**Kick-off: low robot for carrying warehouse shelves**

A contract logistics group runs order-picking halls for online shops. Its pickers walk most of their shift. It wants the shelves brought to them by a robot that drives under a shelf, lifts it and carries it to the picking station. We plan 1,500 robots a year.

**Shelves and hall**
- Shelves are 1020 mm square and weigh up to 1000 kg loaded. The load's centre lies within 50 mm of the shelf's middle and up to 1 m above the floor.
- The legs leave 920 mm clear between them. The flat underside is 220 mm above the floor and has a code at its centre. The feet must rise at least 25 mm.
- The floor is dry, dusty concrete with code tags, slopes up to 2.5% and joints up to 4 mm high.
- Wall docks charge the robot through two contacts, 106 mm above the floor and 62 mm apart.

**Performance**
- 2 m/s with a full shelf.
- Stop within 3 m from that speed, and park within 15 mm of a floor tag.
- Raise or lower a full shelf in 5 s.
- Turn on the spot within a 1.25 m circle. The aisles are too narrow for a turning shelf, so the shelf must be able to stand still meanwhile. At the station, turn a full shelf by 90 degrees in 3 s.
- Run 8 hours on a charge.
- Weigh no more than 170 kg, the limit of the hall's recovery trolleys.

**Safety and service**
- The field is fenced, and its gates stop the fleet. ISO 3691-4 applies.
- A raised shelf must stay up when power fails.
- Staff must be able to push a dead robot away, and one technician must be able to change the battery while the robot stands under a shelf.

Processes and suppliers are open.

**Design reasoning**

**What the brief turns into**

Robot and shelf together weigh about 1150 kg. With 36 kg of moving deck, the lift raises 10.2 kN. Stopping from 2 m/s at 0.8 m/s² takes 2.5 m, plus 0.2 m of reaction. Down a 2.5% slope that asks 1150 × (0.8 + 0.245) = 1.2 kN of the tyres. An off-centre load during such a stop puts about 5 kN on one corner of the lift.

**1. Keep all wheels on an uneven floor**

Two drive wheels in the middle turn the robot on the spot, and four casters carry most of the load. On a rigid chassis, a joint could lift a drive wheel. Sprung drive wheels lose too: at a friction of 0.4 they need 3 kN between them, but the empty robot weighs only 1.5 kN, so the springs would lift it off its casters.

I therefore hinge the chassis on the wheel axle. The front half carries the wheel drives and the rear half trails. A 16 mm pin in a 21 mm hole, 72 mm from the axle, allows 2 degrees each way. That is 10 mm at the casters, against joints of 4 mm. The foot of a 2.5% slope takes another 7 mm, so for a joint right there the hole must grow to 22 mm.

**2. Lift on links, not screws**

Four screw jacks would carry the load. But they would stand on two frames that tilt against each other, and would bind. A central column would block both code cameras.

Instead, two cross shafts carry four 45 mm cranks, and 75 mm links raise the carrier. The cranks swing 37.7 degrees each way, which gives 55 mm. The deck goes from 195 to 250 mm.

- A 56 mm lever stands square to the cranks on each shaft, so the rod force is 10.2 × 45/56 = 8.2 kN at mid-stroke. The links' lean changes it only a little, from 8.5 kN lowered to 7.8 raised.
- The cranks point forward, which makes the coupling rod a strut above the hinge. With the deck raised, its 3.9 kN acts 40 mm above the axle and adds about 0.5 kN to each pair of casters. Pointing aft, the cranks would take that away.
- The strut is two S355 plates, 30 × 6 mm. Over 336 mm they buckle at about 20 kN; a load set aft puts up to 8 kN on them.
- The weakest shaft section is a 24.4 mm neck beside the crank spline. At 5 kN it sees about 160 MPa, or 320 if the notch doubles it. That suits quenched and tempered 42CrMo4, which yields at 650 and bears swings of about ±300; these are ±160.

**3. Lift drive**

The drive crank has a 42 mm throw: 8.2 kN × 42 mm = 344 N·m at mid-stroke, where it is highest. The 300:1 reducer is rated at 400 N·m. The 750 W motor gives 2.4 N·m and needs about 1.4 at 80% efficiency. The crank swings 109 degrees, which takes 1.8 s at full motor speed; I set 4 s.

The rod works 54 mm outboard of a roller bearing in the bracket, so the reducer's own bearings don't carry the overhang alone. The output spline's root sees about 165 MPa. A motor brake holds the shelf, and two pins stop the crank 4 mm beyond each end of the stroke.

**4. Guide the carrier but let it tilt**

Two 25 mm rods beside the cameras keep the carrier from swaying. Two pins join it to their crosshead, so it can tilt with the hinge. Two stay rods, 494 mm apart in slotted forks, take the turntable's reaction.

**5. Turntable**

A slewing ring leaves the middle open for the shelf camera. The tipping moment is about 1.3 kN·m, less than the load times the raceway's radius (2.2 kN·m), so the load's line stays inside the raceway. One side of the deck may still want to lift; a four-point ring holds it down.

A full shelf has about 173 kg·m² of inertia. Turning it by 90 degrees in 3 s, with 1 s ramps, asks 136 N·m plus friction. A 400 W motor through 25:1 and 176/20 teeth gives 235 N·m and 82 degrees/s.

**6. Wheel drives**

The wheels are 160 mm across. At 3000 rpm and 10:1 they would reach 2.5 m/s; I limit them to 2.3. Each gives 22 N·m rated and 64 peak, so the pair pushes 550 N and 1600 N. Climbing 2.5% steadily needs about 450 N, and starting there at 0.5 m/s² about 1030 N. From rest against a 4 mm joint, a full shelf asks more than they have. The control then backs off 0.2 m and returns at 0.4 m/s. That carries 1150 × 0.4²/2 = 92 J, and lifting even the whole weight by 4 mm takes 45 J. The reducer sits partly inside the wheel, and the hollow hinge pin runs round its neck.

**7. Power, stopping and rescue**

- The 50.4 V, 39 Ah battery holds 1.97 kWh, or 245 W over 8 hours.
- A safety scanner with a 3 m field, contact edges and two stop buttons report to a safety controller. It ramps the drives down, then removes torque and closes the brakes.
- A stop button at the front alone would be a metre out of reach for someone behind the robot, so the second sits in the tail. It is sunk 11 mm: on the plain face its head would stand 9.5 mm outside the contact edge.
- A brake button frees only the wheels, never the lift. With a flat battery, a socket in the tail feeds it.
- Four outside screws free the tail and two more the battery, which slides out aft on rails.
- Cables cross the hinge near its axis. Those to the carrier hang in level bows that take up the stroke.

**Making it at 1,500 a year**

- *Frames, carrier, deck:* A356 gravity die castings, milled. One casting joins floor, ribs, caster domes and bosses; its walls need draft and even thickness.
- *Covers, panels:* injection-moulded PC-ABS; the shells and fascias have 3.8 mm walls. Lights and window are polycarbonate.
- *Wheel carriers, hinge arms, blocks, bracket, forks:* milled 6061-T6 plate, located by dowels.
- *Cranks and levers:* 42CrMo4 plate, laser-cut, faced and broached. A missing spline tooth lets each go on at one angle only.
- *Link plates, coupling plates, drive rod:* laser-cut S355, reamed.
- *Cross shafts, link and crank pins, guide and stay rods:* 42CrMo4, turned or headed, then ground.
- *Wheels:* forged C45 hubs with TPU moulded on.
- *Bought:* motors, reducers, casters, slewing ring, bearings, battery, sensors, and all electronics but the power board.

**Assembly**

1. Fit casters, posts, forks and electronics to the frames.
2. Fit the wheel drives with their hinge arms, then join the rear frame.
3. Add cross shafts, lift drive, coupling plates and crank guard.
4. Build the carrier aside, lower it on its four rods and pin the links.
5. Fit sensors, nose and shells, then wheels and deck.
6. Slide in the battery and close the tail. Both come off first in service.

**Check against the brief**

| Target | Verdict |
|---|---|
| 920 mm between legs, 220 mm underside | Met: 830 and 195 mm |
| Feet rise 25 mm | Met: 250 − 220 = 30 mm |
| Turn within 1.25 m, shelf standing still | Met: 1.095 m, also inside the legs' 1.30 m diagonal; the turntable turns back meanwhile, how evenly is to be tested |
| 1000 kg in 5 s | 4 s by calculation, but not yet shown for the reducer: its margin is only 14%, before friction in pins and guides; if that measures more, a larger reducer is needed |
| 2 m/s loaded | Met by calculation: 2.3 m/s available |
| Stop within 3 m | 2.7 m calculated; to be tested on dusty floor |
| Park within 15 mm | To be tested |
| Shelf turned 90 degrees in 3 s | Met by calculation: 136 N·m of 235, which leaves 99 for friction |
| 2.5% slope | Drive torque is enough by calculation; grip on dusty floor to be tested |
| 4 mm joints | To be tested rolling; missed at the foot of a 2.5% slope until the hinge hole is 22 mm, and from rest with a full shelf: the front casters ask about 2.2 kN, the drives give 1.6; the control then backs off and takes the joint rolling |
| 8 hours | To be tested; depends on averaging 245 W. A full shelf at 2 m/s takes 170 N × 2 m/s = 340 W at the tyres alone, so the share of loaded driving must be worked out, and the pack enlarged if it is too high |
| 170 kg | Met: planned at 142 kg; the parts add up nearer 150 |
| Dock contacts | Met: 106 mm high, 62 mm apart |
| Dust | Slewing ring and shaft bearings are sealed; how often cameras and scanner need wiping is to be tested |
| Shelf held, robot freed, battery changed | Provided; to be tested: the lift's brake must hold 344/300 = 1.15 N·m, a full shelf takes 170 N to push on the level and 450 up the slope, plus the gears' drag, and the battery weighs 15 kg |
| ISO 3691-4 | To be assessed |

Weak spots, and what is still open:
- There is no scanner aft, so the robot reverses only onto its dock or off a joint, at 0.1 m/s. Reversing with a shelf needs its own risk assessment, as the rear legs stand outside the contact edge. That need is missed so far: it must be worked out what keeps the legs off a person behind.
- The gap under the raised deck is open; nobody may work at a robot that isn't stopped. The field's gates see to that, and a crush warning on each shell, beside the deck, names the danger. Whether that is enough stays open until the ISO 3691-4 assessment; if not, the gap needs a skirt, which isn't in the model.
- The casters are unsprung. Beyond the stated slopes and load offsets, the hinge can fold. The manual holds the loading of shelves and the robot's routes to these limits: slopes of 2.5%, joints of 4 mm, and a load centred within 50 mm and at most 1 m up.
- The deck casting may hold small voids, and some sharp corners in the cover moulds need review. Which voids the deck can bear, and which corners can be rounded, is still to be settled with the foundry and the mould maker.

The model that follows has nothing yet for the rear legs, the wider hinge hole, the voids or the corners. All hold up its release: the first guards people, and the backing off with a shelf waits for it, without which a full shelf can strand at a joint.

design.py (build123d, millimetres) builds the pieces and their assembly, and ends with product, the parts list, where each made piece names the folder of its shop programs. Its other words: bodies: what moves as one, the first standing still; joins: how the copies of a body hold; joints: a tree, each at 0 in the pose drawn; stops: copies that meet at the end of a range; loops: pins that close a linkage; couples: gears, screws, belts and cables; rolls: how it runs on the floor; cables: drawn only; order: each copy with the way it comes from, and how far; show: about six seconds of the product at work; along: threaded on before the wire is fixed; carries: the load of its use; yearly: how many are made in a year; spec: the ratings, loads, sizes and flows of such a product; drives: what moves each axis; tools: tool points with their payload; unit: two parts of one bought reducer or screw. Part 1 of 4:

FILE: design.py
"""Shelf-lifting warehouse robot, 1000 kg, flat body. The nose points to -y, the robot's left side to +x."""

import functools
import math

from build123d import *


# ---- outline
LENGTH, WIDTH, HEIGHT, STROKE = 1095, 830, 195, 55
BUMPER_T, BUMPER_Z, BUMPER_END, BUMPER_CORNER, BUMPER_EDGE = 9, (18, 37), 88, 24, 5
BUMPER_NOTCH_D, BUMPER_NOTCH_Y = 10, (-290, -112)  # they drain and vent the ribbon's channel
RIBBON_T, RIBBON_H, RIBBON_END, RIBBON_LEAD_Z = 3, 10, 104, 21.3  # ribbon switch in the bumper
NOSE_R = 514  # both ends are arcs, struck a little off the centre
NOSE_Y = -(LENGTH / 2 - BUMPER_T - NOSE_R)
SIDE_X, SIDE_R = 407, 2850  # the sides are bowed
WALL, SEAM = 3.8, 0.3

# ---- shells
ROOF_R, ROOF_Z, ROOF_FALL = 395, 187, 0.105
SHELL_X, SHELL_GAP, SHELL_DRAFT, SHOULDER_Z = 410.5, 3, 0.7, 168
LIP_R, LIP_X, LIP_STEP = 505, 256, (267, -449)
CORNER_Y, CORNER_R = -55, 476  # arc of the shell's edge over each light; its crease with the side stands upright, to leave the mould
FACET = [(20, 398, 1.55), (-100, 392, 1.1), (-200, 374, 0.6), (-325, 331, 0.3), (-450, 267, 0.16), (-570, 180, 0.12)]  # y, x of the crease, fall
SKIRT = [(-347, 175), (-326, 60), (-85, 53)]  # y, z
SKIRT_CORNER, ARCH_R = 20, 85
TAB_R, TAB_ANGLES, TAB_Z, TAB_W, TAB_T, TAB_REACH = 388, (-74, -41, 41, 74), 164, 32, 3, 9  # under the deck's rim
LABEL, LABEL_Y, LABEL_T = (100, 50), -440, 0.3  # crush warning

# ---- nose and tail
BAND_R, BROW_R, BROW_Z, CHEEK_Z = 507, 504, (140, 146), (134, 139)
SLOT_Z, SLOT_BACK, SLOT_DRAFT = (76, 104), [(40, -446), (240, -474), (300, -483)], 1
SCOOP_AT, SCOOP_NORMAL = (256, -470, 80), (-0.2, -0.9, 0.44)  # slant between the middle band and a cheek
FLANK_AT, FLANK_NORMAL = (384, -367, 40), (1, -0.13, 0.14)  # leaning face beside a cheek
WING = [(-325, 180), (-310, 58), (-BUMPER_END, 55), (-BUMPER_END, 23), (-560, 18)]  # y, z
PANEL = [(238, 34), (292, 133), (362, 133), (379, 34)]  # x, z
PANEL_T, PANEL_LEDGE, PANEL_ANGLE, PANEL_CORNER = 2.2, 3, 40, 8
POCKET = [(-69, 86), (-41, 127), (41, 127), (53, 86)]  # across the panel, z
POCKET_FLOOR, POCKET_LEAN, POCKET_CORNER = 496, 20, 6
STOP_Z, STOP_HOLE = 106.5, 22.3  # IEC 60947-5-1 mounting hole
BUTTON_Z, BUTTON_PITCH, BUTTON_HOLE, BUTTON_D = 69, 32, 19.2, 26
LIGHT = [(168, 180), (180, 147), (400, 147), (400, 180)]  # x, z
LIGHT_FACE, LIGHT_T, LIGHT_BACK_R = [(507.5, 140), (507.5, 159), (500, 180), (500, 200)], 3, 489  # radius, z
LIGHT_END_AT, LIGHT_END_NORMAL, LIGHT_END_Y, LIGHT_DRAFT = (366, -376, 150), (0.91, -0.41, 0), -348, 0.6
NICHE_R, NICHE_T, NICHE_TOP, NICHE_END = 486, 2.5, 161, (345, -360)  # behind each lens, for its LED strip
WINDOW_W, WINDOW_H, WINDOW_Z, WINDOW_T, WINDOW_LAP = 134, 21, 158, 2.2, 3
NOSE_SCREW_ANGLE, NOSE_SCREW_Z, DISH_D, DISH_DEPTH = 24, 48, 11, 3.5
TAIL_SCREW_ANGLE, TAIL_DROP = 29, 6  # the tail is the service cover: its screws stand beside the battery's way, and it drops to clear the shell
WING_SCREW_Y, WING_SCREW_Z = -150, 45
LIDAR_Y, LIDAR_D = -472, 62
LIDAR_SPINE = 18
PORT_W, PORT_H, PORT_Z = 132, 44, 106  # charging port
ISOLATOR_ANGLE, ISOLATOR_Z, ISOLATOR = 38, 100, (40, 36)  # battery isolator in the tail's right cheek
RESCUE = (28, 22)  # socket in its left cheek, for 24 V from outside to free the wheels
TAIL_STOP_ANGLE, TAIL_STOP_Z, STOP_DISH_D = -28, 112, 34  # second stop button, sunk so that its head stays inside the bumper's outline

# ---- deck
DECK_R, DECK_BORE_R, DECK_BOLT_R, DECK_BOLTS, PAD_T = 390, 235, 247, 6, 3
DECK_Z = HEIGHT - PAD_T
DISC_R, DISC_Z, DISC_T, DISC_BEND, DISC_SCREW_R = 234, 191, 2, 2, 223
WELL_R, WELL_FOOT_R, WELL_FOOT_Z = 94, 69, 164

# ---- drive wheels
WHEEL_D, WHEEL_W, TYRE_T, TYRE_EDGE = 160, 48, 7, 2
AXLE_Z = WHEEL_D / 2
RIM_GROOVE, RIM_GROOVE_Z, RIM_HOLE, RIM_HOLES = (6, 2), (-10, -38), (8, 3), 10  # the tyre is moulded into them
WHEEL_RECESS_D, WHEEL_RECESS, WHEEL_BOLT_R, WHEEL_HOLES, WHEEL_PHASE, ACCESS_D = 88, 2.5, 53, 15, 60, 11
WHEEL_X, WHEEL_WEB, WHEEL_PILOT, TYRE_CROWN = WIDTH / 2, 12, 60, 0.3
WHEEL_RATIO, WHEEL_FLANGE_D, WHEEL_NECK_D, WHEEL_NOSE_D, WHEEL_NOSE_BOLT_R = 10, 118, 76, 44, 28  # planetary wheel reducer
WHEEL_MOTOR_X, MOTOR_FLANGE_W, MOTOR_FLANGE_T = 292, 84, 14
SERVO_750 = dict(square=80, length=150, pilot=70, circle=90, screw=6, shaft=19, stub=35, key=6)  # 80 mm servo flange
SERVO_400 = dict(square=60, length=135, pilot=50, circle=70, screw=5, shaft=14, stub=30, key=5)  # 60 mm servo flange
SERVO_FLANGE, ENCODER_CAP, SERVO_PLUG = 8, (44, 14), 30  # the plug's middle is that far from the motor's end

# ---- chassis hinge, about the wheels' axle
HINGE_RANGE, EYE_R, TAIL_END, TAIL_Z = 2, 60, 162, 90
WHEEL_CARRIER_X, HINGE_ARM_X = (335, 360), (312, 332)
HINGE_D, HINGE_SEAT_D, HINGE_BUSH_D, HINGE_THRUST, HINGE_PIN_END = 90, 86, 95, (110, 2.5), 309  # wrapped flanged bush, ISO 3547
TAIL_SCREW_Y, TAIL_DOWEL_Y = (86, 148), (103, 131)
HINGE_STOP_R, HINGE_STOP_ANGLE, HINGE_STOP_D, HINGE_STOP_HOLE, HINGE_EAR_R, STOP_PIN_L = 72, 135, 16, 21, 18, 40

# ---- frames
FLOOR_Z, PAD_Z, RIB_Z, BOSS_Z, BEAM_Z, DOME_Z = (20, 28), 31, 52, 55, 77, 114
RIB_T, INNER_RIB_T, HEAVY_RIB_T, TAIL_RIB_T, DRAFT, STOCK = 7, 12, 14, 22, 2, 1.5
BOSS_D = {3: 9, 4: 13, 5: 15}  # for each thread
DRAIN_D, DRAINS = 6.6, {-1: [(170, -400), (260, 0)], 1: [(170, 420), (185, 100)]}  # they also hold the casting on its fixture
FRAME_NOSE_R, FRAME_SIDE_X, FRAME_CORNER, FRAME_EDGE, WHEEL_BAY, TAIL_PAD = 503, 399, 40, 66, 86, 29
TONGUE_X, TONGUE_END = 306, 50  # belly plate under the wheel motors
CASTER_X, CASTER_Y, CASTER_H, CASTER_WHEEL_D, CASTER_TRAIL, CASTER_PLATE, CASTER_BOLTS = 300, 290, 102, 75, 20, 90, 70
DOME_R, CASTER_SEAT_R, CASTER_TREAD = 67, 62, (6, 28)
EDGE_RIB_Y, MID_RIB_Y, BEAM_Y = FRAME_EDGE + 4, -196, 270
LIFT_RIB_X, INNER_RIB_X, OUTER_RIB_X = 76, 127, 214
RAIL_X, RAIL_W, RAIL_END, RAIL_SCREW_Z, BATTERY_WAY = 210, 16, 455, 43, 232  # the battery slides out aft on two rails, through a gap in the rim

# ---- lift: a crank on the gearmotor pushes two coupled shafts, whose four cranks raise the carrier on links
# The cranks point forward, so the coupling rod is a strut above the chassis hinge: the load presses the casters of both halves onto the floor.
SHAFT_Z, SHAFT_D, SHAFT_BODY_D, SHAFT_FLOAT = 76, 30, 38, 0.5  # the right bearing floats by that each way
SPLINE_MODULE, SPLINE_ANGLE, SPLINE_BACKLASH, CRANK_SPLINE, LEVER_SPLINE, HOB_ROOM = 1, 25, 0.1, 27, 33, 11  # involute splines, cut with a gear hob
MASTER_W, LEVER_TURN = 3, -90  # each spline lacks the tooth in line with its arm, and each hub that gap, so an arm goes on at one angle only
CRANK_R, LEVER_R, CRANK_T, CRANK_HUB_R, CRANK_EYE_R = 45, 56, 20, 25, 15
LINK_X, LINK_Y, LINK_L, LINK_T, LINK_PLAY = 180, 168, 75, 6, 0.5
SHAFT_OFFSET, ROD_X, ROD_NOSE, ROD_W, SPACER = 40, 108, 60, 20, (40, 18)
PIN_D, PIN_BUSH_D, PIN_HEAD, CLIP = 16, 18, (22, 3), (12, 23, 1.3)  # DIN 6799 clip
SHAFT_BEARING, BLOCK_T, BLOCK_SCREW, BLOCK_DOWEL = (30, 62, 16), 20, 42, 24  # 6206
BEARING_PRESS, PIN_PRESS = 0.02, 0.02  # bearing seats N7, and holes P7 for pins m6
OVERTRAVEL = 4  # beyond each end of the stroke, for the chassis hinge's rise and fall
BLOCK = [(52, PAD_Z), (52, 72), (24, 116)]  # y from the shaft, z
LIFT_Y, LIFT_Z, LIFT_RATIO, THROW, DRIVE_ROD_L, WEB_T, WEB_HUB_R, WEB_NOSE = -362, 90, 300, 42, 176, 24, 30, 66
CRANK_STOP_R, WASHER_SINK = 56, 3  # pins in the bracket that the drive crank meets, and the recess for its washer
LIFT_BODY, LIFT_PILOT, LIFT_BOLT_R, LIFT_BEARING = (115, 132), 80, 50, (35, 72, 17)  # planetary reducer and NU 207
LIFT_COLLAR, LIFT_SHIELD = 42, (LIFT_BEARING[1] - 8.6, 1)  # beside the bearing's inner ring, and the disc that keeps its grease in
BRACKET_X, BRACKET_LIP, BRACKET_SCREW, BRACKET_DOWEL = (41, 66), 3.5, 56, 30
BRACKET = [(72, PAD_Z), (72, 143), (50, 163)]  # y from the motor, z
GUARD_W, GUARD_REACH, GUARD_FRONT, GUARD_FLAP, GUARD_DROP, GUARD_T, GUARD_SCREW = 138, 94, 78, (20, 85), 100, 3, 30  # over the drive crank
CRANK_PIN_D, CRANK_PIN_BUSH_D, CRANK_PIN_COLLAR, WASHER = 20, 23, (28, 6.5), (40, 6)
GUIDE_X, GUIDE_D, GUIDE_Z, SLEEVE_Z = 46, 25, (22, 135), (81, 126)
SLEEVE_D, SLEEVE_FLANGE, SLEEVE_BOLT_R, GUIDE_DOME, GUIDE_DOME_Z = 33, (56, 6), 23, (136, 60), (86, 96)
CROSSHEAD, CROSSHEAD_Z, CROSSHEAD_LEG, TILT_Z, TILT_D, TILT_BUSH_D, TILT_LUG_T = (150, 60), (131, 153), 11, 122, 12, 14, 14
TILT_PLAY = 0.06  # the tilt bushes' bore is E10 once pressed in, so that the m6 pins turn in it
STAY_Y, STAY_Z, STAY_BOSS_R, STAY_PLAY = 247, (46, GUIDE_Z[1]), 18, 0.2  # two rods in forks take the turntable's reaction off the guides
FORK, FORK_T, FORK_ROOT, FORK_SCREW, FORK_DOWEL = [(54, PAD_Z), (54, 60), (30, 124)], 20, 38, 25, 43  # x from the rod, z
DOWEL_D, DOWEL_L, DOWEL_DEEP, DOWEL_PRESSED = 8, 20, 11.5, 9.3  # a pressed dowel stops on the end of the reamed length
LIFT_SLIP, HINGE_SLIP = 0.06, 0.02  # the holes that a pair of dowels slips into are reamed larger by that, so that both go in

# ---- carrier and turntable
CARRIER_R, CARRIER_Z, CARRIER_RIM, CARRIER_WINDOW, CARRIER_SPOKES = 233, (141, 150), (198, 166), (95, 186), (44, 72)
RACE_R, INNER_RACE_Z, OUTER_RACE_Z, INNER_BOLT_R, INNER_BOLTS = (206, 234), (151, 173), (154, 176), 219.5, 12
MODULE, RING_TEETH, PINION_TEETH, BACKLASH, PINION_ANGLE, PINION_Z, PINION_HUB = 3, 176, 20, 0.2, 160, (154, 174), (32, 10)
FENCE_R, FENCE_T, FENCE_ARC = 39.5, 4.6, 240  # guard round the pinion
RACE_PLAY = 0.2  # a side, on both pilots
CARRIER_GROOVE = 3  # its depth leaves the rim a thick way to the slewing ring's seat, which feeds it
CARRIER_FIXTURE_R = 170  # holes that hold the casting on its fixture
TURN_RATIO, TURN_FACE_Z, TURN_AXIS_Z, TURN_PILOT, TURN_BOLT_R, TURN_SHAFT, TURN_INPUT, TURN_PAD_R = 25, 140, 95, 50, 31, 20, 50, 41  # right-angle reducer
TURN_HOUSING, TURN_KEY = 72, 6  # round its tapered roller bearings, and its DIN 6885 key
HOME_ANGLE, RACE_THREAD = 168, 15  # the deck's threads are blind, so that the home switch sees only its mark
DECK_T, DECK_ROOT_T, DECK_RIB_Z, DECK_RIBS, DECK_HUB, DECK_GROOVE, DECK_LIP_Z = 6, 11, 178, 24, (214, 260), (236, 254), 182
WELL_LIP_R, CUP_R, CUP_H, CUP_T, CUP_SCREW = 63, 62, 7, 2.5, (24, 22)

# ---- equipment
CAMERA_D, CAMERA_L, CAMERA_SCREW_Y = 36, 23, 23
LIDAR_W, LIDAR_Z, LIDAR_SCREWS, SENSOR_BACK_Y, DEPTH_Y, DEPTH_Z, DEPTH_SCREW_X = 80, (33, 71, 113), 44, -428, -505, 144, 22.5
BATTERY, BATTERY_Y, RUNNER, BATTERY_EAR = (396, 180, 117), 369, (20, 9.8), 4
KEEPER_Y, KEEPER, KEEPER_HEAD = 292, (8, 10, 11), (13, 5.5)  # ISO 7379 shoulder screws, under whose heads its runners slide
DRIVE_X, DRIVE_PITCH, DRIVE, BUS_Y, BUS = 217, 28, (26, 110, 46), (-147, -175), (118, 14, 2)
BUS_COVER, BUS_COVER_T = (128, 52, 13), 2
GRIP, GRIP_X, GRIP_BAR = (56, 110, 30), 140, (16, 8)  # the battery's two sunk handles
COMPUTER, COMPUTER_AT, COMPUTER_SCREWS = (130, 76, 48), (0, -190), (146, 60)
BOARD, BOARD_AT, BOARD_SCREWS = (84, 118, 1.6), (264, 135), (72, 106)
CONTACTOR_AT, CONTACTOR_SCREWS, POLE_X, POLE_Y = (-266, 172), 70, 14, 10
FUSE_AT, FUSE_TURN, FUSE_SCREWS = (-272, 402), 35, 64  # just inside the tail
SAFETY_AT, SAFETY_SCREWS, CHOPPER_AT, CHOPPER_SCREWS = (172, -360), 114, (-276, -135), 94
CONVERTER_AT, CONVERTER_SCREWS, IMU_AT, IMU_SCREWS = (-20, 135), 130, (-112, 0), 40
CHARGE_Y, CHARGE_FOOT_Z, CHARGE_SCREW_X = 500, 58, 50  # the contact plate stands on the battery, and comes out with it
TIE_POSTS = {-1: [(-115, 38), (120, -25), (120, 25)], 1: [(-170, 134), (88, 134), (170, 134)]}  # they carry the looms between the ribs

# ---- worked out
SWING = math.degrees(math.asin(STROKE / 2 / CRANK_R))  # of the shafts, each way from level
SHAFT_Y = (SHAFT_OFFSET - LINK_Y, SHAFT_OFFSET + LINK_Y)
CRANK_REACH = CRANK_R * math.cos(math.radians(SWING))
CRANK_PIN_Z = SHAFT_Z - STROKE / 2
LUG_Z = CRANK_PIN_Z + math.sqrt(LINK_L**2 - (SHAFT_OFFSET - CRANK_REACH) ** 2)
LEVER_REACH, ROD_Z = LEVER_R * math.sin(math.radians(SWING)), SHAFT_Z + LEVER_R * math.cos(math.radians(SWING))
ROD_PIN_Y = SHAFT_Y[0] - LEVER_REACH - ROD_NOSE
BEARING_X = LINK_X - CRANK_T / 2 - SPACER[1] - SHAFT_BEARING[2]
SHOULDER_X = ROD_X - CRANK_T / 2 - SPACER[1]
SHAFT_ENDS = (-LINK_X - CRANK_T / 2 - SHAFT_FLOAT, LINK_X + CRANK_T / 2 - 0.5)  # the left washer clamps its stack, the right one seats on the shaft
WEB_X = ROD_X - CRANK_T / 2 - LINK_PLAY - CRANK_PIN_COLLAR[1] - WEB_T
LIFT_BEARING_X = BRACKET_X[1] - BRACKET_LIP - LIFT_BEARING[2]
PIN_GRIP = CRANK_T + 2 * (LINK_T + LINK_PLAY)
PINION_R = MODULE * (RING_TEETH + PINION_TEETH) / 2
TILT_LUG_X = CROSSHEAD[0] / 2 + LINK_PLAY
BATTERY_BACK = BATTERY_Y + BATTERY[1] / 2

# ---- ISO metric threads: pitch, clearance hole, cap head, counterbore
PITCH = {3: 0.5, 4: 0.7, 5: 0.8, 6: 1, 8: 1.25, 10: 1.5}
CLEAR = {3: 3.4, 4: 4.5, 5: 5.5, 6: 6.6, 8: 9, 10: 11}
CAP_HEAD = {3: 5.5, 4: 7, 5: 8.5, 6: 10, 8: 13, 10: 16}
COUNTERBORE = {5: 9.5, 6: 11, 8: 14, 10: 17}
KEYWAY = {5: 2.3, 6: 2.8}  # DIN 6885, depth in the hub
LEAD = 0.5  # lead-in chamfer of seats and shaft ends


# ---- helpers
def polar(radius, angle):
    return radius * math.cos(math.radians(angle)), radius * math.sin(math.radians(angle))


def slope(angle):
    return math.tan(math.radians(angle))


def turned(profile, at=(0, 0)):
    """A solid of revolution about an upright axis, from (radius, z) points."""
    with BuildPart() as part:
        with BuildSketch(Plane.XZ):
            Polygon(*profile, align=None)
        revolve(axis=Axis.Z)
    return Pos(*at) * part.part


def drum(face, at=(0, 0)):
    """All that lies inside a turned face."""
    return turned([(0, face[0][1]), *face, (0, face[-1][1])], at)


def figure(points, corner=0, grow=0):
    """A polygon with rounded corners, its sides moved out by grow."""
    with BuildSketch() as sketch:
        Polygon(*points, align=None)
        if grow:
            offset(amount=grow, kind=Kind.INTERSECTION)
        if corner:
            fillet(sketch.vertices(), max(corner + grow, 1))
    return sketch.sketch


def sharp(sketch):
    """The corners of a sketch, without the points where its edges run on smoothly."""
    ends = [(edge @ t, edge % t) for edge in sketch.edges() for t in (0, 1)]
    def kinked(vertex):
        a, b = [way for at, way in ends if (at - vertex.center()).length < 1e-3]
        return abs(a.dot(b)) < 0.999
    return sketch.vertices().filter_by(kinked)


def prism(sketch, plane, start, end, taper=0):
    with BuildPart() as part:
        with BuildSketch(plane.offset(start)):
            add(sketch)
        extrude(amount=end - start, taper=taper)
    return part.part


def beyond(at, normal, inset=0):
    """All that lies in front of a plane."""
    return Solid.make_box(2400, 2400, 1200, Plane(at, z_dir=normal).offset(-inset)).moved(Location(Plane(at, z_dir=normal).from_local_coords((-1200, -1200, 0)) - Vector(at)))


def other_side(shape):
    return shape.mirror(Plane.YZ)


def side_x(y, x=SIDE_X):
    return x - SIDE_R + math.sqrt(SIDE_R**2 - y**2)


def roof_z(radius):
    return ROOF_Z - (radius - ROOF_R) * ROOF_FALL


def radial(angle, radius, z):
    """A plane that faces out of the nose's arc, so many degrees to the left of straight ahead."""
    out = Vector(*polar(1, angle - 90))
    return Plane(Vector(0, NOSE_Y, z) + out * radius, x_dir=polar(1, angle), z_dir=out)


def nose_ring(inner, outer):
    return turned([(inner, 0), (outer, 0), (outer, HEIGHT), (inner, HEIGHT)], (0, NOSE_Y))


def plan(nose, side, end, corner=0):
    """The outline of one half of the robot, from the nose to y = end."""
    with BuildSketch() as sketch:
        with Locations((0, NOSE_Y)):
            Circle(nose)
        for way in (1, -1):
            with Locations(Location((way * (side - SIDE_R), 0), 90)):
                Circle(SIDE_R, mode=Mode.INTERSECT)
        with Locations((0, end)):
            Rectangle(LENGTH, LENGTH, align=(Align.CENTER, Align.MAX), mode=Mode.INTERSECT)
        if corner:
            fillet([v for v in sketch.vertices() if v.Y < end - 150 and abs(v.X) > 300], corner)
    return sketch.sketch


def middle(span):
    return (span[0] + span[1]) / 2


def size(span):
    return span[1] - span[0]


def both(points):
    """Each point, and its mirror image on the right side."""
    return [(way * x, y) for way in (1, -1) for x, y in points]


def corners(at, length, width):
    return [(at[0] + u * length / 2, at[1] + v * width / 2) for u in ((1, -1) if length else (0,)) for v in ((1, -1) if width else (0,))]


def circle_of(radius, count, start=0):
    return [polar(radius, start + k * 360 / count) for k in range(count)]


def along_x(x, y=0, z=0, turn=0, way=1):
    """A plane across the robot: its z points to the left side (or the right), its x is turned up from +y."""
    return Plane((x, y, z), x_dir=(0, *polar(1, turn)), z_dir=(way, 0, 0))


def from_below(x, y, z):
    return Plane((x, y, z), x_dir=(1, 0, 0), z_dir=(0, 0, -1))


# Holes start on z = 0 and run down.
def bore(d, deep, lead=0):
    return drum([(d / 2, -deep), (d / 2, -lead), (d / 2 + lead + 0.01, 0.01)] if lead else [(d / 2, -deep), (d / 2, 0.01)])


def drilled_depth(d, deep):
    return deep + 3 * PITCH[d]


def reamer_drill(d):
    return round(d, 1) - 0.25


def tapped(d, deep):
    core = round(d - PITCH[d] + 0.01, 1) / 2
    return drum([(core, -drilled_depth(d, deep)), (core, -deep), (d / 2, -deep), (d / 2, 0.01)])


def dowel_hole(pressed=False):
    """Reamed, with a lead-in, and the drill's point under it."""
    d, deep = (DOWEL_D - PIN_PRESS, DOWEL_PRESSED) if pressed else (DOWEL_D + HINGE_SLIP, DOWEL_DEEP)
    drill = reamer_drill(d) / 2
    return turned([(0, -deep - 0.5 - drill * slope(31)), (drill, -deep - 0.5), (drill, -deep), (d / 2, -deep), (d / 2, -LEAD), (d / 2 + LEAD + 0.01, 0.01), (0, 0.01)])


def countersunk(d, deep):
    return drum([(CLEAR[d] / 2, -deep), (CLEAR[d] / 2, CLEAR[d] / 2 - 1.12 * d), (1.12 * d + 1, 1)])


def counterbored(d, deep, sink):
    return drum([(CLEAR[d] / 2, -deep), (CLEAR[d] / 2, -sink), (COUNTERBORE[d] / 2, -sink), (COUNTERBORE[d] / 2, 0.01)])


def ring(inner, outer, height):
    return turned([(inner / 2, 0), (outer / 2, 0), (outer / 2, height), (inner / 2, height)])


def keyway(d, key):
    """The DIN 6885 keyway of a hub, on its -x side."""
    with BuildSketch() as sketch:
        Rectangle(d / 2 + KEYWAY[key], key, align=(Align.MAX, Align.CENTER))
    return sketch.sketch


def tapered_arm(hub, eye, length):
    """Two circles and their tangents, the second circle on +x."""
    lean = math.degrees(math.asin((hub - eye) / length))
    (x0, y0), (x1, y1) = polar(hub, 90 - lean), polar(eye, 90 - lean)
    with BuildSketch() as sketch:
        with BuildLine():
            Line((x0, -y0), (length + x1, -y1))
            ThreePointArc((length + x1, -y1), (length + eye, 0), (length + x1, y1))
            Line((length + x1, y1), (x0, y0))
            ThreePointArc((x0, y0), (-hub, 0), (x0, -y0))
        make_face()
    return sketch.sketch


def half_tooth(teeth, module, pressure, backlash, radius):
    """Half the angle that an involute tooth spans at that radius."""
    pitch = module * teeth / 2
    def involute(at):
        angle = math.acos(min(pitch * math.cos(math.radians(pressure)) / at, 1))
        return math.degrees(math.tan(angle) - angle)
    return 90 / teeth - math.degrees(backlash / 2 / pitch) + involute(pitch) - involute(radius)


def gear(teeth, module=MODULE, pressure=20, backlash=BACKLASH, addendum=1):
    """Involute teeth, the first on +x."""
    pitch = module * teeth / 2
    base, root, tip = pitch * math.cos(math.radians(pressure)), pitch - 1.25 * module, pitch + addendum * module
    half = functools.partial(half_tooth, teeth, module, pressure, backlash)
    radii = [max(base, root), (max(base, root) + tip) / 2, tip]
    edges = []
    for k in range(teeth):
        at, step = k * 360 / teeth, 360 / teeth
        for way in (-1, 1):
            edges.append(Edge.make_three_point_arc(*[polar(r, at + way * half(r)) for r in radii]))
            if root < base:
                edges.append(Edge.make_line(polar(root, at + way * half(base)), polar(base, at + way * half(base))))
        edges.append(Edge.make_three_point_arc(polar(tip, at - half(tip)), polar(tip, at), polar(tip, at + half(tip))))
        edges.append(Edge.make_three_point_arc(polar(root, at + half(root)), polar(root, at + step / 2), polar(root, at + step - half(root))))
    return Face(Wire(edges))


def spline_radius(teeth, addendum):
    return SPLINE_MODULE * (teeth / 2 + addendum)


SPLINE_TIP, SPLINE_ROOT, HUB_TIP, HUB_ROOT = 0.9, -1.25, -1, 1.1  # in modules from the pitch circle


def spline(teeth, z0, z1, turn=0):
    """A shaft's spline along z, at the hob's full depth; its first tooth is milled away."""
    with BuildSketch() as sketch:
        add(gear(teeth, SPLINE_MODULE, SPLINE_ANGLE, SPLINE_BACKLASH, SPLINE_TIP))
        with Locations((spline_radius(teeth, SPLINE_ROOT), 0)):
            Rectangle(MASTER_W, MASTER_W, align=(Align.MIN, Align.CENTER), mode=Mode.SUBTRACT)
    return prism(sketch.sketch.rotate(Axis.Z, turn), Plane.XY, z0, z1)


def spline_broach(teeth):
    """The corners of the broach that cuts a hub for it, and leaves the master tooth on +x."""
    flank = [(r, half_tooth(teeth, SPLINE_MODULE, SPLINE_ANGLE, 0, r)) for r in [spline_radius(teeth, a) for a in (HUB_TIP - 0.05, 0, HUB_ROOT)]]
    return [polar(r, k * 360 / teeth + way * half) for k in range(1, teeth) for way in (-1, 1) for r, half in flank[::-way]]


def web_angle(lift):
    """The drive crank's angle, up from +y, at that height of the deck."""
    rise = lift - STROKE / 2
    rise += LUG_Z - CRANK_PIN_Z - math.sqrt(LINK_L**2 - (SHAFT_OFFSET - math.sqrt(CRANK_R**2 - rise**2)) ** 2)  # the links' lean
    y, z = polar(LEVER_R, 90 - math.degrees(math.asin(rise / CRANK_R)))
    reach = Vector(SHAFT_Y[0] + y - ROD_NOSE - LIFT_Y, SHAFT_Z + z - LIFT_Z)
    return math.degrees(math.atan2(reach.Y, reach.X) + math.acos((reach.length**2 + THROW**2 - DRIVE_ROD_L**2) / (2 * THROW * reach.length)))


WEB_ANGLES = web_angle(0), web_angle(STROKE)  # lowered, raised
WEB_L = WEB_NOSE + 4 - CRANK_EYE_R
PINION_AT, HOME_AT = polar(PINION_R, PINION_ANGLE), polar(DECK_BOLT_R, HOME_ANGLE)


# ---- covers
@functools.cache
def under_roof(inset):
    """All that lies under the shell's top, a cone with a twisted facet along each side."""
    with BuildPart() as facet:
        for y, x, fall in FACET:
            z = roof_z(math.hypot(x, min(y, 0))) - inset * math.hypot(1, fall)
            with BuildSketch(Plane.XZ.offset(-y)):
                Polygon((x - 60, z + 60 * fall), (470, z - (470 - x) * fall), (470, 330), (x - 60, 330), align=None)
        loft()
    with BuildPart() as part:
        add(drum([(760, -40), (760, roof_z(760) - inset), (ROOF_R - 45, roof_z(ROOF_R - 45) - inset)]))
        with Locations((0, 10, 0)):
            Box(920, 575, 600, align=(Align.CENTER, Align.MAX, Align.CENTER), mode=Mode.INTERSECT)
        add([facet.part, other_side(facet.part)], mode=Mode.SUBTRACT)
    return part.part


def shell_walls(inset):
    """All that lies between the shell's drafted sides and behind the arc of its corners."""
    def face(radius):
        return [(radius - inset + (SHOULDER_Z - z) * slope(SHELL_DRAFT), z) for z in (-50, 250)]
    side = drum(face(SIDE_R), (SHELL_X - SIDE_R, 0)).rotate(Axis((SHELL_X - SIDE_R, 0, 0), (0, 0, 1)), 90)
    with BuildPart() as part:
        add(drum(face(CORNER_R)).rotate(Axis.Z, 90).moved(Pos(0, CORNER_Y)))
        add(side, mode=Mode.INTERSECT)
        add(other_side(side), mode=Mode.INTERSECT)
    return part.part


@functools.cache
def shell_room():
    """The hollow under a shell, with all that lies before and below its skirts."""
    with BuildSketch() as gone:
        Polygon((-600, -60), (30, -60), (30, AXLE_Z), (-ARCH_R, AXLE_Z), (-ARCH_R - 1, SKIRT[2][1]), *SKIRT[1::-1], (SKIRT[0][0], 260), (-600, 260), align=None)
        fillet(gone.vertices().sort_by_distance((*SKIRT[1], 0))[0], SKIRT_CORNER)
    with BuildPart() as part:
        add(shell_walls(WALL))
        add(prism(gone.sketch, Plane.YZ, -480, 480))
        add(under_roof(WALL), mode=Mode.INTERSECT)
        with BuildSketch(Plane.YZ):
            with Locations((0, AXLE_Z)):
                Circle(ARCH_R)
        extrude(amount=450, both=True)
    return part.part


def shell_lips():
    """They stiffen the edge of the deck's opening, from each outer tab to the corner over the wheel."""
    low, high, outside = TAB_Z + TAB_T, ROOF_Z - 2, ROOF_R + TAB_T - 0.7
    with BuildPart() as part:
        add(turned([(ROOF_R - 2, low), (outside - 0.4, low), (outside, high), (ROOF_R - 2, high)]))
        Box(WIDTH, -polar(ROOF_R, TAB_ANGLES[-1] - 90)[1], 2 * HEIGHT, align=(Align.CENTER, Align.MAX, Align.CENTER), mode=Mode.INTERSECT)
    return part.part


def shell_tabs():
    """Blocks under the edge of the deck's opening; the opening leaves an angle of each."""
    with BuildPart() as part:
        with BuildSketch(Plane.XY.offset(TAB_Z)):
            for angle in TAB_ANGLES:
                with PolarLocations(TAB_R - TAB_REACH, 1, angle - 90):
                    Rectangle(ROOF_R - TAB_R + TAB_REACH + TAB_T - 0.5, TAB_W, align=(Align.MIN, Align.CENTER))
        extrude(amount=ROOF_Z - 2 - TAB_Z, taper=-1.5)
    return part.part


def deck_opening():
    return drum([(ROOF_R - 0.5, TAB_Z + TAB_T), (ROOF_R + 0.5, ROOF_Z + 20)])


@functools.cache
def make_shell():
    lip_y = NOSE_Y - math.sqrt(LIP_R**2 - LIP_X**2)
    with BuildSketch() as lip:
        with Locations((0, NOSE_Y)):
            Circle(LIP_R)
        step = Vector(*LIP_STEP) - Vector(LIP_X, lip_y)
        corners = [Vector(LIP_X, lip_y) - step, Vector(*LIP_STEP) + step]
        Polygon(*[(-c.X, c.Y) for c in corners[::-1]], (0, -600), *[(c.X, c.Y) for c in corners], align=None, mode=Mode.INTERSECT)
    with BuildPart() as part:
        add(shell_walls(0))
        add(prism(lip.sketch, Plane.XY, 100, 250))
        add(under_roof(0), mode=Mode.INTERSECT)
        add(shell_room(), mode=Mode.SUBTRACT)
        add([shell_tabs(), shell_lips()])
        split(bisect_by=Plane.XZ.offset(SHELL_GAP), keep=Keep.TOP)
        add(deck_opening(), mode=Mode.SUBTRACT)
        with Locations(*[(*polar(TAB_R, angle - 90), TAB_Z) for angle in TAB_ANGLES]):
            Cylinder(2.75, 10, mode=Mode.SUBTRACT)
    return part.part


def make_crush_label():
    """It follows the shell's top, between the deck and the shell's end."""
    near, far = 400, 510
    with BuildPart() as part:
        add(turned([(near, roof_z(near)), (far, roof_z(far)), (far, roof_z(far) + LABEL_T), (near, roof_z(near) + LABEL_T)]))
        with BuildSketch(Plane.XY.offset(150)):
            with Locations((0, LABEL_Y)):
                RectangleRounded(*LABEL, 4)
        extrude(amount=50, mode=Mode.INTERSECT)
    return part.part


def slot_room(grow):
    """The lidar's slot: a wedge that opens forward."""
    back = [(x, y + grow) for x, y in SLOT_BACK]
    lean = (600 + SLOT_BACK[0][1]) * slope(SLOT_DRAFT)
    low, high = SLOT_Z[0] + 1.5 - grow, SLOT_Z[1] - 1.5 + grow
    with BuildPart() as part:
        add(prism(figure([(-300, -590), (300, -590), *back[::-1], *[(-x, y) for x, y in back]]), Plane.XY, 50, 130))
        add(prism(figure([(-600, low - lean), (SLOT_BACK[0][1] + 10, low), (SLOT_BACK[0][1] + 10, high), (-600, high + lean)]), Plane.YZ, -310, 310), mode=Mode.INTERSECT)
    return part.part


@functools.cache
def fascia_body(inset, slot):
    """The solid form of nose or tail: a band under the brow, with a proud chin that rises into two cheeks."""
    centre = (0, NOSE_Y)
    side = drum([(SIDE_R - inset, -50), (SIDE_R - inset, 250)]).rotate(Axis.Z, 90).moved(Pos(SIDE_X - SIDE_R, 0))
    with BuildPart() as scoop:
        add(beyond(SCOOP_AT, SCOOP_NORMAL, inset))
        add(other_side(beyond(SCOOP_AT, SCOOP_NORMAL, inset)), mode=Mode.INTERSECT)
        add(turned([(BAND_R - 3 - inset, SLOT_Z[0] + 2 - inset), (600, SLOT_Z[0] - 8 - inset), (600, 200), (BAND_R - 3 - inset, 200)], centre), mode=Mode.INTERSECT)
    with BuildPart() as part:
        add(drum([(NOSE_R - inset, -30), (NOSE_R - inset, CHEEK_Z[0] - inset / 2), (BAND_R - 2 - inset, CHEEK_Z[1] + 1.5 - inset / 2)], centre))
        add(scoop.part, mode=Mode.SUBTRACT)
        add(drum([(BAND_R - inset, 0), (BAND_R - inset, BROW_Z[0] - inset / 4), (BROW_R - inset, BROW_Z[1] - inset / 4), (BROW_R - inset, 230)], centre))
        add(side, mode=Mode.INTERSECT)
        add(other_side(side), mode=Mode.INTERSECT)
        with BuildPart(mode=Mode.PRIVATE) as flank:
            add(beyond(FLANK_AT, FLANK_NORMAL, inset))
            add(beyond((0, WING[1][0] + 5, 0), (0, 1, 0)), mode=Mode.SUBTRACT)
        add([flank.part, other_side(flank.part)], mode=Mode.SUBTRACT)
        if slot:
            add(slot_room(inset), mode=Mode.SUBTRACT)
        else:
            foot = STOP_DISH_D / 2 + inset / 2
            add(Solid.make_cone(foot, foot + 30 * slope(30), 30, TAIL_SEATS[2].offset(-inset)), mode=Mode.SUBTRACT)
        for way in (1, -1):
            floor = nose_screw(way, slot).offset(-inset)
            add(Solid.make_cone(DISH_D / 2 + inset / 2, DISH_D / 2 + inset / 2 + 10 * slope(30), 10, floor), mode=Mode.SUBTRACT)
    return part.part


@functools.cache
def fascia_room(slot):
    """The hollow behind nose or tail, with all that lies behind, above and below the wings."""
    with BuildPart() as part:
        add(prism(figure([(-640, -40), (60, -40), (60, 260), (WING[0][0] - 10, 260), *WING, (-640, WING[-1][1] - 1)]), Plane.YZ, -480, 480))
        add(fascia_body(WALL, slot))
    return part.part


def light_notch():
    """Widens forward, along the moulds' pull."""
    return prism(figure(LIGHT, 8, -170 * slope(LIGHT_DRAFT)), Plane.XZ, 300, 560, -LIGHT_DRAFT)


@functools.cache
def niche_block():
    """The solid form of the niche behind a lens; it narrows toward the back."""
    (x0, z0), (x1, z1) = LIGHT[:2]
    outline = [(x1 + (x0 - x1) * (NICHE_TOP - NICHE_T - z1) / (z0 - z1), NICHE_TOP - NICHE_T), LIGHT[1], LIGHT[2], (LIGHT[2][0], NICHE_TOP - NICHE_T)]
    with BuildPart() as part:
        add(prism(figure(outline, 2, NICHE_T - 170 * slope(LIGHT_DRAFT)), Plane.XZ, 300, 560, -LIGHT_DRAFT))
        add(nose_ring(NICHE_R - NICHE_T, BROW_R - 1), mode=Mode.INTERSECT)
        add(beyond((*NICHE_END, 0), (1, 0.3, 0)), mode=Mode.SUBTRACT)
    return part.part


@functools.cache
def fascia(slot):
    with BuildPart() as part:
        add(fascia_body(0, slot))
        add(fascia_room(slot), mode=Mode.SUBTRACT)
        add(under_roof(WALL), mode=Mode.INTERSECT)
        add([niche_block(), other_side(niche_block())])  # the back wall carries the LED strip, which shines outward at the lens
        notch = light_notch().intersect(nose_ring(NICHE_R, 600))
        add([*notch.solids(), *map(other_side, notch.solids())], mode=Mode.SUBTRACT)
    return part.part


def nose_screw(way, front):
    """Where a screw's head bears in its dish, in nose or tail; the plane faces outward."""
    return radial(way * (NOSE_SCREW_ANGLE if front else TAIL_SCREW_ANGLE), NOSE_R - DISH_DEPTH, NOSE_SCREW_Z)


def wing_screw(way):
    """Where a screw's head lies in the wing; the plane faces outward."""
    return Plane((way * side_x(WING_SCREW_Y), WING_SCREW_Y, WING_SCREW_Z), z_dir=(way * (side_x(WING_SCREW_Y) - SIDE_X + SIDE_R), WING_SCREW_Y, 0))


def fascia_holes(front):
    return [*(nose_screw(way, front) * bore(CLEAR[5], WALL + 1) for way in (1, -1)), *(wing_screw(way) * countersunk(4, WALL + 1) for way in (1, -1))]


def panel_seat():
    """The opening for a corner panel, with the ledge that it is bonded to."""
    with BuildSketch() as opening:
        add(figure(PANEL, PANEL_CORNER, -PANEL_LEDGE))
        with Locations((PANEL[2][0], middle((POCKET[0][1], POCKET[1][1])) - 2)):
            Rectangle(30, POCKET[1][1] - POCKET[0][1] + 8)  # room for the panel's pocket
        add(figure(PANEL, PANEL_CORNER), mode=Mode.INTERSECT)
    with BuildPart() as part:
        add(prism(figure(PANEL, PANEL_CORNER), Plane.XZ, 330, 560).intersect(nose_ring(NOSE_R - PANEL_T, 600)))
        add(prism(opening.sketch, Plane.XZ, 330, 560).intersect(nose_ring(NOSE_R - WALL - 1, 600)))
    return part.part


def window_outline(grow=0):
    with BuildSketch() as sketch:
        with Locations((0, WINDOW_Z)):
            RectangleRounded(WINDOW_W + 2 * grow, WINDOW_H + 2 * grow, 9 + grow)
    return sketch.sketch


def lidar_notch():
    with BuildPart() as part:
        with BuildSketch(Plane.XY.offset(SLOT_Z[0] - 8)):
            with Locations((0, LIDAR_Y)):
                Circle(LIDAR_D / 2 + 3)
                Polygon((-LIDAR_D / 2 - 3, 0), (LIDAR_D / 2 + 3, 0), (LIDAR_D / 2 + 4, 40), (-LIDAR_D / 2 - 4, 40), align=None)
        extrude(amount=LIDAR_Z[2] - SLOT_Z[0] + 10)
    return part.part


def nose_moulding():
    with BuildPart() as part:
        add(fascia(True))
        add([panel_seat(), other_side(panel_seat()), lidar_notch(), prism(window_outline(-WINDOW_LAP), Plane.XZ, 500, 560)], mode=Mode.SUBTRACT)
    return part.part


def tail_moulding():
    """Built nose-on like the front."""
    with BuildPart() as part:
        add(fascia(False))
        with BuildSketch(Plane.XZ.offset(500)):
            with Locations((0, PORT_Z)):
                RectangleRounded(PORT_W, PORT_H, 6)
        extrude(amount=60, mode=Mode.SUBTRACT)
    return part.part


def with_screw_holes(moulding, front):
    with BuildPart() as part:
        add(moulding)
        add(fascia_holes(front), mode=Mode.SUBTRACT)
    return part.part


def make_nose():
    return with_screw_holes(nose_moulding(), True)


TAIL_SEATS = [*[radial(way * ISOLATOR_ANGLE, NOSE_R, ISOLATOR_Z) for way in (1, -1)], radial(TAIL_STOP_ANGLE, POCKET_FLOOR, TAIL_STOP_Z)]  # isolator, rescue socket, stop button


def make_tail():
    with BuildPart() as part:
        add(with_screw_holes(tail_moulding(), False))
        add([seat * bore(STOP_HOLE, WALL + 1) for seat in TAIL_SEATS], mode=Mode.SUBTRACT)
    return part.part


def pocket(grow):
    """The recess that guards the stop button; its inner end leans."""
    floor = [(u + POCKET_LEAN * (u < 0), z) for u, z in POCKET]
    with BuildPart() as part:
        for points, radius, draft in ((floor, POCKET_FLOOR - grow, -1), (POCKET, NOSE_R + 1, 0)):
            with BuildSketch(radial(PANEL_ANGLE, radius, 0)):
                add(figure(points, POCKET_CORNER, grow + draft))
        loft(ruled=True)
    return part.part


def button_seats():
    """A flat seat for each push button, sunk just under the panel's curve."""
    return [radial(PANEL_ANGLE, math.sqrt(NOSE_R**2 - (abs(u) + BUTTON_D / 2) ** 2) - 0.3, BUTTON_Z) * Pos(u, 0) for u in (-BUTTON_PITCH, 0, BUTTON_PITCH)]


def panel_body(inset, buttons):
    with BuildPart() as part:
        add(drum([(NOSE_R - inset, -20), (NOSE_R - inset, 180)], (0, NOSE_Y)))
        add(pocket(inset), mode=Mode.SUBTRACT)
        for seat in button_seats() * buttons:
            add(drum([(BUTTON_D / 2 + 0.5 + inset * 0.7, -inset), (BUTTON_D / 2 + 1 + inset * 0.7, 4)]).moved(Location(seat)), mode=Mode.SUBTRACT)
    return part.part


def panel(buttons):
    with BuildPart() as part:
        add(panel_body(0, buttons))
        add(panel_body(PANEL_T, buttons), mode=Mode.SUBTRACT)
        add(prism(figure(PANEL, PANEL_CORNER, -SEAM), Plane.XZ, 330, 560), mode=Mode.INTERSECT)
    return part.part


def make_button_panel():
    with BuildPart() as part:
        add(panel(True))
        with Locations(*[Location(seat) for seat in button_seats()]):
            Cylinder(BUTTON_HOLE / 2, 10, mode=Mode.SUBTRACT)
        with Locations(radial(PANEL_ANGLE, POCKET_FLOOR, STOP_Z)):
            Cylinder(STOP_HOLE / 2, 10, mode=Mode.SUBTRACT)
    return part.part


def make_blank_panel():
    with BuildPart() as part:
        add(panel(False))
        mirror(about=Plane.YZ, mode=Mode.REPLACE)
    return part.part


@functools.cache
def light_body(inset):
    with BuildPart() as part:
        add(drum([(r - inset, z - inset / 6) for r, z in LIGHT_FACE], (0, NOSE_Y)))
        add(beyond(LIGHT_END_AT, LIGHT_END_NORMAL, inset), mode=Mode.SUBTRACT)
        add(under_roof(WALL + SEAM + inset * 0.8), mode=Mode.INTERSECT)
    return part.part


@functools.cache
def make_left_light():
    with BuildPart() as part:
        add(light_body(0))
        add(light_body(LIGHT_T), mode=Mode.SUBTRACT)
        add(light_notch(), mode=Mode.INTERSECT)
        split(bisect_by=Plane.XZ.offset(-LIGHT_END_Y), keep=Keep.TOP)
        add(drum([(LIGHT_BACK_R, 0), (LIGHT_BACK_R, HEIGHT)], (0, NOSE_Y)), mode=Mode.SUBTRACT)
    return part.part


def make_right_light():
    with BuildPart() as part:
        add(make_left_light())
        mirror(about=Plane.YZ, mode=Mode.REPLACE)
    return part.part


def make_sensor_window():
    with BuildPart() as part:
        add(nose_ring(BROW_R, BROW_R + WINDOW_T))
        add(prism(window_outline(), Plane.XZ, 500, 560), mode=Mode.INTERSECT)
    return part.part


def bumper_band(inner, outer):
    with BuildSketch() as sketch:
        add(plan(NOSE_R + outer, SIDE_X + outer, -BUMPER_END, BUMPER_CORNER - BUMPER_T + outer))
        add(plan(NOSE_R + inner, SIDE_X + inner, 0, (BUMPER_CORNER - BUMPER_T + inner) * bool(inner)), mode=Mode.SUBTRACT)
    return sketch.sketch


def ribbon_room(height):
    with BuildPart() as part:
        add(prism(bumper_band((BUMPER_T - RIBBON_T) / 2, (BUMPER_T + RIBBON_T) / 2), Plane.XY, BUMPER_Z[0] + RIBBON_H + 2 - height, BUMPER_Z[0] + RIBBON_H + 2))
        split(bisect_by=Plane.XZ.offset(RIBBON_END), keep=Keep.TOP)
    return part.part


def bumper_notches():
    return [along_x(way * (side_x(y) + BUMPER_T / 2), y, BUMPER_Z[0], way=way) * Solid.make_cylinder(BUMPER_NOTCH_D / 2, BUMPER_T) for y in BUMPER_NOTCH_Y for way in (1, -1)]


def make_bumper():
    with BuildPart() as part:
        add(prism(plan(NOSE_R + BUMPER_T, SIDE_X + BUMPER_T, -BUMPER_END, BUMPER_CORNER), Plane.XY, *BUMPER_Z))
        fillet(part.edges().group_by(Axis.Z)[-1], BUMPER_EDGE)
        add(prism(plan(NOSE_R, SIDE_X, 0), Plane.XY, 0, HEIGHT), mode=Mode.SUBTRACT)
        add([ribbon_room(RIBBON_H + 4), *bumper_notches()], mode=Mode.SUBTRACT)
        with Locations(*[(*at, BUMPER_Z[0]) for at in both([(side_x(RIBBON_END) + BUMPER_T / 2 - 8, 9 - RIBBON_END)])]):
            Box(20, 20, 11, mode=Mode.SUBTRACT)  # way for the ribbon's lead
    return part.part


# ---- frames: the front one in its place ahead of the axle (way -1), the rear one behind it (way 1)
def caster_places(way):
    return both([(CASTER_X, way * CASTER_Y)])

def post_places(way):
    return [polar(TAB_R, angle + 90 * way) for angle in TAB_ANGLES]


def tail_x(way):
    return middle(HINGE_ARM_X if way > 0 else WHEEL_CARRIER_X)


def block_places(way):
    return both([(BEARING_X + BLOCK_T / 2, SHAFT_Y[way > 0])])


def fork_holes(way, reach):
    return both([(reach, way * STAY_Y)])


def around(places, reach):
    return [p for at in places for p in corners(at, 0, 2 * reach)]


BRACKET_AT = (middle(BRACKET_X), LIFT_Y)
DRIVE_PLACES = [(DRIVE_X + k * DRIVE_PITCH, (MID_RIB_Y - EDGE_RIB_Y) / 2) for k in range(4)]
RAIL_ENDS = [Plane((*at, RAIL_SCREW_Z), z_dir=(0, 1, 0)) for at in both([(RAIL_X, RAIL_END)])]
HOLES = {  # where each thing is screwed to a frame
    "drives": around(DRIVE_PLACES, (-MID_RIB_Y - EDGE_RIB_Y) / 2),
    "computer": corners(COMPUTER_AT, *COMPUTER_SCREWS),
    "imu": corners(IMU_AT, 0, IMU_SCREWS),
    "sleeves": around(both([(GUIDE_X, 0)]), SLEEVE_BOLT_R),
    "camera": corners((0, 0), 0, 2 * CAMERA_SCREW_Y),
    "lidar": corners((0, LIDAR_Y), LIDAR_SCREWS, LIDAR_SCREWS),
    "board": corners(BOARD_AT, *BOARD_SCREWS),
    "battery": both([(RAIL_X, KEEPER_Y)]),
    "contactor": corners(CONTACTOR_AT, CONTACTOR_SCREWS, 0),
    "fuse": [(FUSE_AT[0] + x, FUSE_AT[1] + y) for x, y in circle_of(FUSE_SCREWS / 2, 2, FUSE_TURN)],
    "safety": corners(SAFETY_AT, 0, SAFETY_SCREWS),
    "chopper": corners(CHOPPER_AT, CHOPPER_SCREWS, 0),
    "converter": corners(CONVERTER_AT, CONVERTER_SCREWS, 0),
}
DOME_BORES = [(-GUIDE_X, SLEEVE_D), (0, CAMERA_D + 0.2), (GUIDE_X, SLEEVE_D)]
THROUGH = None


def frame_taps(way):
    """Thread, height of its face, depth, places."""
    taps = [(10, BOSS_Z, 24, both([(tail_x(way), way * y) for y in TAIL_SCREW_Y])), (5, DOME_Z, 10, post_places(way)[::3]), (5, DOME_Z, THROUGH, post_places(way)[1:3])]
    taps += [(5, FLOOR_Z[1], THROUGH, TIE_POSTS[way])]
    if way < 0:
        taps += [(5, PAD_Z, THROUGH, HOLES["safety"] + HOLES["chopper"])]
        return taps + [(4, BOSS_Z, 11, HOLES["drives"] + HOLES["computer"]), (4, PAD_Z, THROUGH, HOLES["imu"]), (5, GUIDE_DOME_Z[1], THROUGH, HOLES["sleeves"]), (4, GUIDE_DOME_Z[1], THROUGH, HOLES["camera"])]
    return taps + [(3, BOSS_Z, 7.5, HOLES["board"]), (6, BOSS_Z, 15, HOLES["battery"]), (6, DOME_Z, THROUGH, caster_places(way)), (5, PAD_Z, THROUGH, HOLES["contactor"] + HOLES["fuse"] + HOLES["converter"])]


def frame_dowels(way):
    """Height of the face, whether they are pressed into the frame, places; the lift's come pressed into its blocks."""
    lift = around(block_places(way), BLOCK_DOWEL) + fork_holes(way, FORK_DOWEL) + around([BRACKET_AT] * (way < 0), BRACKET_DOWEL)
    return [(BOSS_Z, True, both([(tail_x(way), way * y) for y in TAIL_DOWEL_Y])), (PAD_Z, False, lift)]


def frame_countersinks(way):
    """Screws that come up through the floor: thread, places."""
    return [(10, around(block_places(way), BLOCK_SCREW) + fork_holes(way, FORK_SCREW) + around([BRACKET_AT] * (way < 0), BRACKET_SCREW)), *[(4, HOLES["lidar"])] * (way < 0)]


def caster_bolts(way):
    return [p for at in caster_places(way) for p in corners(at, CASTER_BOLTS, CASTER_BOLTS)]


def frame_pads(way):
    """Oblong machined pads: height, middle, length, width."""
    pads = [(BOSS_Z, at, TAIL_PAD - 6, TAIL_END - EDGE_RIB_Y) for at in both([(tail_x(way), way * (TAIL_END + EDGE_RIB_Y) / 2)])]
    pads += [(PAD_Z, at, BLOCK_T + 2, 2 * BLOCK[0][0]) for at in block_places(way)] + [(PAD_Z, (0, way * STAY_Y), 2 * FORK[0][0] + 2, FORK_T + 2)]
    if way > 0:
        return pads + [(BOSS_Z, at, RAIL_W, RAIL_END + 1 - BEAM_Y - RIB_T) for at in both([(RAIL_X, middle((BEAM_Y + RIB_T, RAIL_END + 1)))])]
    return pads + [(PAD_Z, BRACKET_AT, size(BRACKET_X) + 2, 2 * BRACKET[0][0]), (PAD_Z, (0, LIDAR_Y), LIDAR_W, LIDAR_W)]


def frame_bosses(way):
    """Round machined bosses: height, place, diameter."""
    return [(z, at, BOSS_D[d]) for d, z, deep, places in frame_taps(way) for at in places if d < 6 and (deep or z == PAD_Z)]


def frame_ribs(way):
    """The middle lines of the ribs, and their thickness: more from each tail to its caster, and under the lift's drive rod."""
    far = way * LENGTH / 2
    heavy = [((x, way * EDGE_RIB_Y), (x, far if way > 0 else -BEAM_Y), HEAVY_RIB_T if way > 0 else TAIL_RIB_T) for x in (tail_x(way), -tail_x(way))]
    heavy += [(*corners(at, 0, CASTER_PLATE), DOME_R / 2) for at in both([(CASTER_X + DOME_R + RIB_T, way * CASTER_Y)])]  # between each dome and the rim
    if way < 0:
        heavy += [((x, -EDGE_RIB_Y), (x, far), thick) for x, thick in ((LIFT_RIB_X, HEAVY_RIB_T), (INNER_RIB_X, INNER_RIB_T))]
        ribs = [((-tail_x(way), MID_RIB_Y), (tail_x(way), MID_RIB_Y))]
        ribs += [((x, -EDGE_RIB_Y), (x, end)) for x, end in ((-INNER_RIB_X, -BEAM_Y), (-OUTER_RIB_X, -BEAM_Y), (OUTER_RIB_X, far))]
    else:
        heavy += [((x, BEAM_Y), (x, end), RAIL_W) for x, end in HOLES["battery"]]
        ribs = [((x, EDGE_RIB_Y), (x, end)) for x, end in both([(INNER_RIB_X, BEAM_Y), (OUTER_RIB_X, BEAM_Y)])]
    return heavy + [(*rib, RIB_T) for rib in [*ribs, ((-WIDTH / 2, way * BEAM_Y), (WIDTH / 2, way * BEAM_Y))]]


def frame_outline(way, inset):
    with BuildSketch() as sketch:
        add(plan(FRAME_NOSE_R - inset, FRAME_SIDE_X - inset, -FRAME_EDGE - inset, FRAME_CORNER - inset))
        with Locations(*both([(tail_x(way) + TAIL_PAD / 2 * (not inset) + 50, -WHEEL_BAY - inset + 50)])):
            Rectangle(100, 100, mode=Mode.SUBTRACT)
    return sketch.sketch.rotate(Axis.Z, 90 + 90 * way)


def drafted(radius, z0, z1, at):
    """A round boss that flares into the floor."""
    foot = radius + (z1 - z0) * slope(DRAFT)
    return drum([(foot + 3, z0 - 1), (foot, z0 + 2), (radius, z1)], at)


def frame_hollows(way, stock):
    """The rooms that open downward: over each caster, and round the floor camera."""
    seat = [] if stock else [(CASTER_SEAT_R, CASTER_H - STOCK), (CASTER_SEAT_R, CASTER_H)]
    rooms = [drum([(DOME_R + 3.5, FLOOR_Z[0] - 15), (DOME_R, CASTER_H - 4), (DOME_R - 3, CASTER_H - STOCK), *seat], at) for at in caster_places(way)]
    if way < 0:
        with BuildPart() as hood:
            with BuildSketch(Plane.XY.offset(GUIDE_DOME_Z[0])):
                RectangleRounded(*GUIDE_DOME, 20)
            extrude(amount=FLOOR_Z[0] - 15 - GUIDE_DOME_Z[0], taper=-DRAFT)
        rooms.append(hood.part)
    return rooms


def cover_screws(way):
    """The faces that the fascia is screwed to: plane, thread."""
    turn = Rot(0, 0, 90 + 90 * way)
    heads = [(nose_screw(side, way < 0), 5) for side in (1, -1)] + [(wing_screw(side), 4) for side in (1, -1)]
    return [(Plane(turn * Location(head.offset(-WALL))), d) for head, d in heads]


def block(place, length, width, corner, z0, z1, draft=DRAFT):
    """A drafted pad with round corners."""
    with BuildPart() as part:
        with BuildSketch(Plane.XY.offset(z0)):
            with Locations(place):
                RectangleRounded(length, width, corner)
        extrude(amount=z1 - z0, taper=draft)
    return part.part


def belly_plate(stock):
    """The front frame's tongue under the wheel motors, with the hood that carries the lift's guides."""
    with BuildPart() as part:
        with BuildSketch(Plane.XY.offset(FLOOR_Z[0])):
            with Locations((0, TONGUE_END)):
                RectangleRounded(2 * TONGUE_X, TONGUE_END + EDGE_RIB_Y + 20, 12, align=(Align.CENTER, Align.MAX))
        extrude(amount=size(FLOOR_Z), taper=DRAFT)
        with BuildSketch(Plane.XY.offset(GUIDE_DOME_Z[1] + stock)):
            RectangleRounded(*[w + 2 * RIB_T - 2 * stock * slope(DRAFT) for w in GUIDE_DOME], 20 + RIB_T)
        extrude(amount=FLOOR_Z[1] - 1 - GUIDE_DOME_Z[1] - stock, taper=-DRAFT)
        with BuildSketch(Plane.XY.offset(FLOOR_Z[1] - 1)):
            with Locations(*both([(GUIDE_X, -EDGE_RIB_Y)])):
                Rectangle(RIB_T + 1, EDGE_RIB_Y - GUIDE_DOME[1] / 2 - 4, align=(Align.CENTER, Align.MIN))
        extrude(amount=RIB_Z - FLOOR_Z[1] - 6, taper=DRAFT)
    return part.part


@functools.cache
def frame_casting(way, stock):
    with BuildPart() as bays:
        with BuildSketch(Plane.XY.offset(RIB_Z + 1)) as sketch:
            add(frame_outline(way, RIB_T + 1))
            if way > 0:
                with Locations((0, RAIL_END)):
                    Rectangle(2 * BATTERY_WAY, BATTERY[1])
            for a, b, thick in frame_ribs(way):
                with Locations((middle((a[0], b[0])), middle((a[1], b[1])))):
                    Rectangle(abs(b[0] - a[0]) + thick, abs(b[1] - a[1]) + RIB_T, mode=Mode.SUBTRACT)
            fillet(sharp(sketch), 5)
        extrude(amount=FLOOR_Z[1] - RIB_Z - 1, taper=DRAFT)
        fillet(bays.edges().group_by(Axis.Z)[0], 2)
    with BuildPart() as beam:
        with BuildSketch(Plane.XY.offset(FLOOR_Z[1] - 1)):
            with Locations((0, way * BEAM_Y)):
                SlotCenterToCenter(2 * CASTER_X, RIB_T + 4)
        extrude(amount=BEAM_Z - FLOOR_Z[1] + 1, taper=DRAFT)
        add([drafted(DOME_R + RIB_T, FLOOR_Z[1], DOME_Z + stock, at) for at in caster_places(way)])
    pads = [block(Pos(*at), length + 2 + 2 * (z == PAD_Z), width + 2, 6, FLOOR_Z[1] - 1, z + stock, DRAFT if z > PAD_Z else 20) for z, at, length, width in frame_pads(way)]
    bosses = [drafted(d / 2, FLOOR_Z[1], z + stock, at) for z, at, d in frame_bosses(way)]
    ears = [block(Location((face.origin.X, face.origin.Y), math.degrees(math.atan2(face.z_dir.Y, face.z_dir.X))) * Pos(-7.5, 0), 21, 16, 3, FLOOR_Z[0], BOSS_Z) for face, d in cover_screws(way)]
    with BuildPart() as part:
        add(prism(frame_outline(way, 0), Plane.XY, FLOOR_Z[0], RIB_Z, DRAFT))
        add(bays.part, mode=Mode.SUBTRACT)
        add([beam.part, *pads, *bosses, *ears, *([belly_plate(stock)] if way < 0 else [])])
        add(frame_hollows(way, stock), mode=Mode.SUBTRACT)
    return part.part
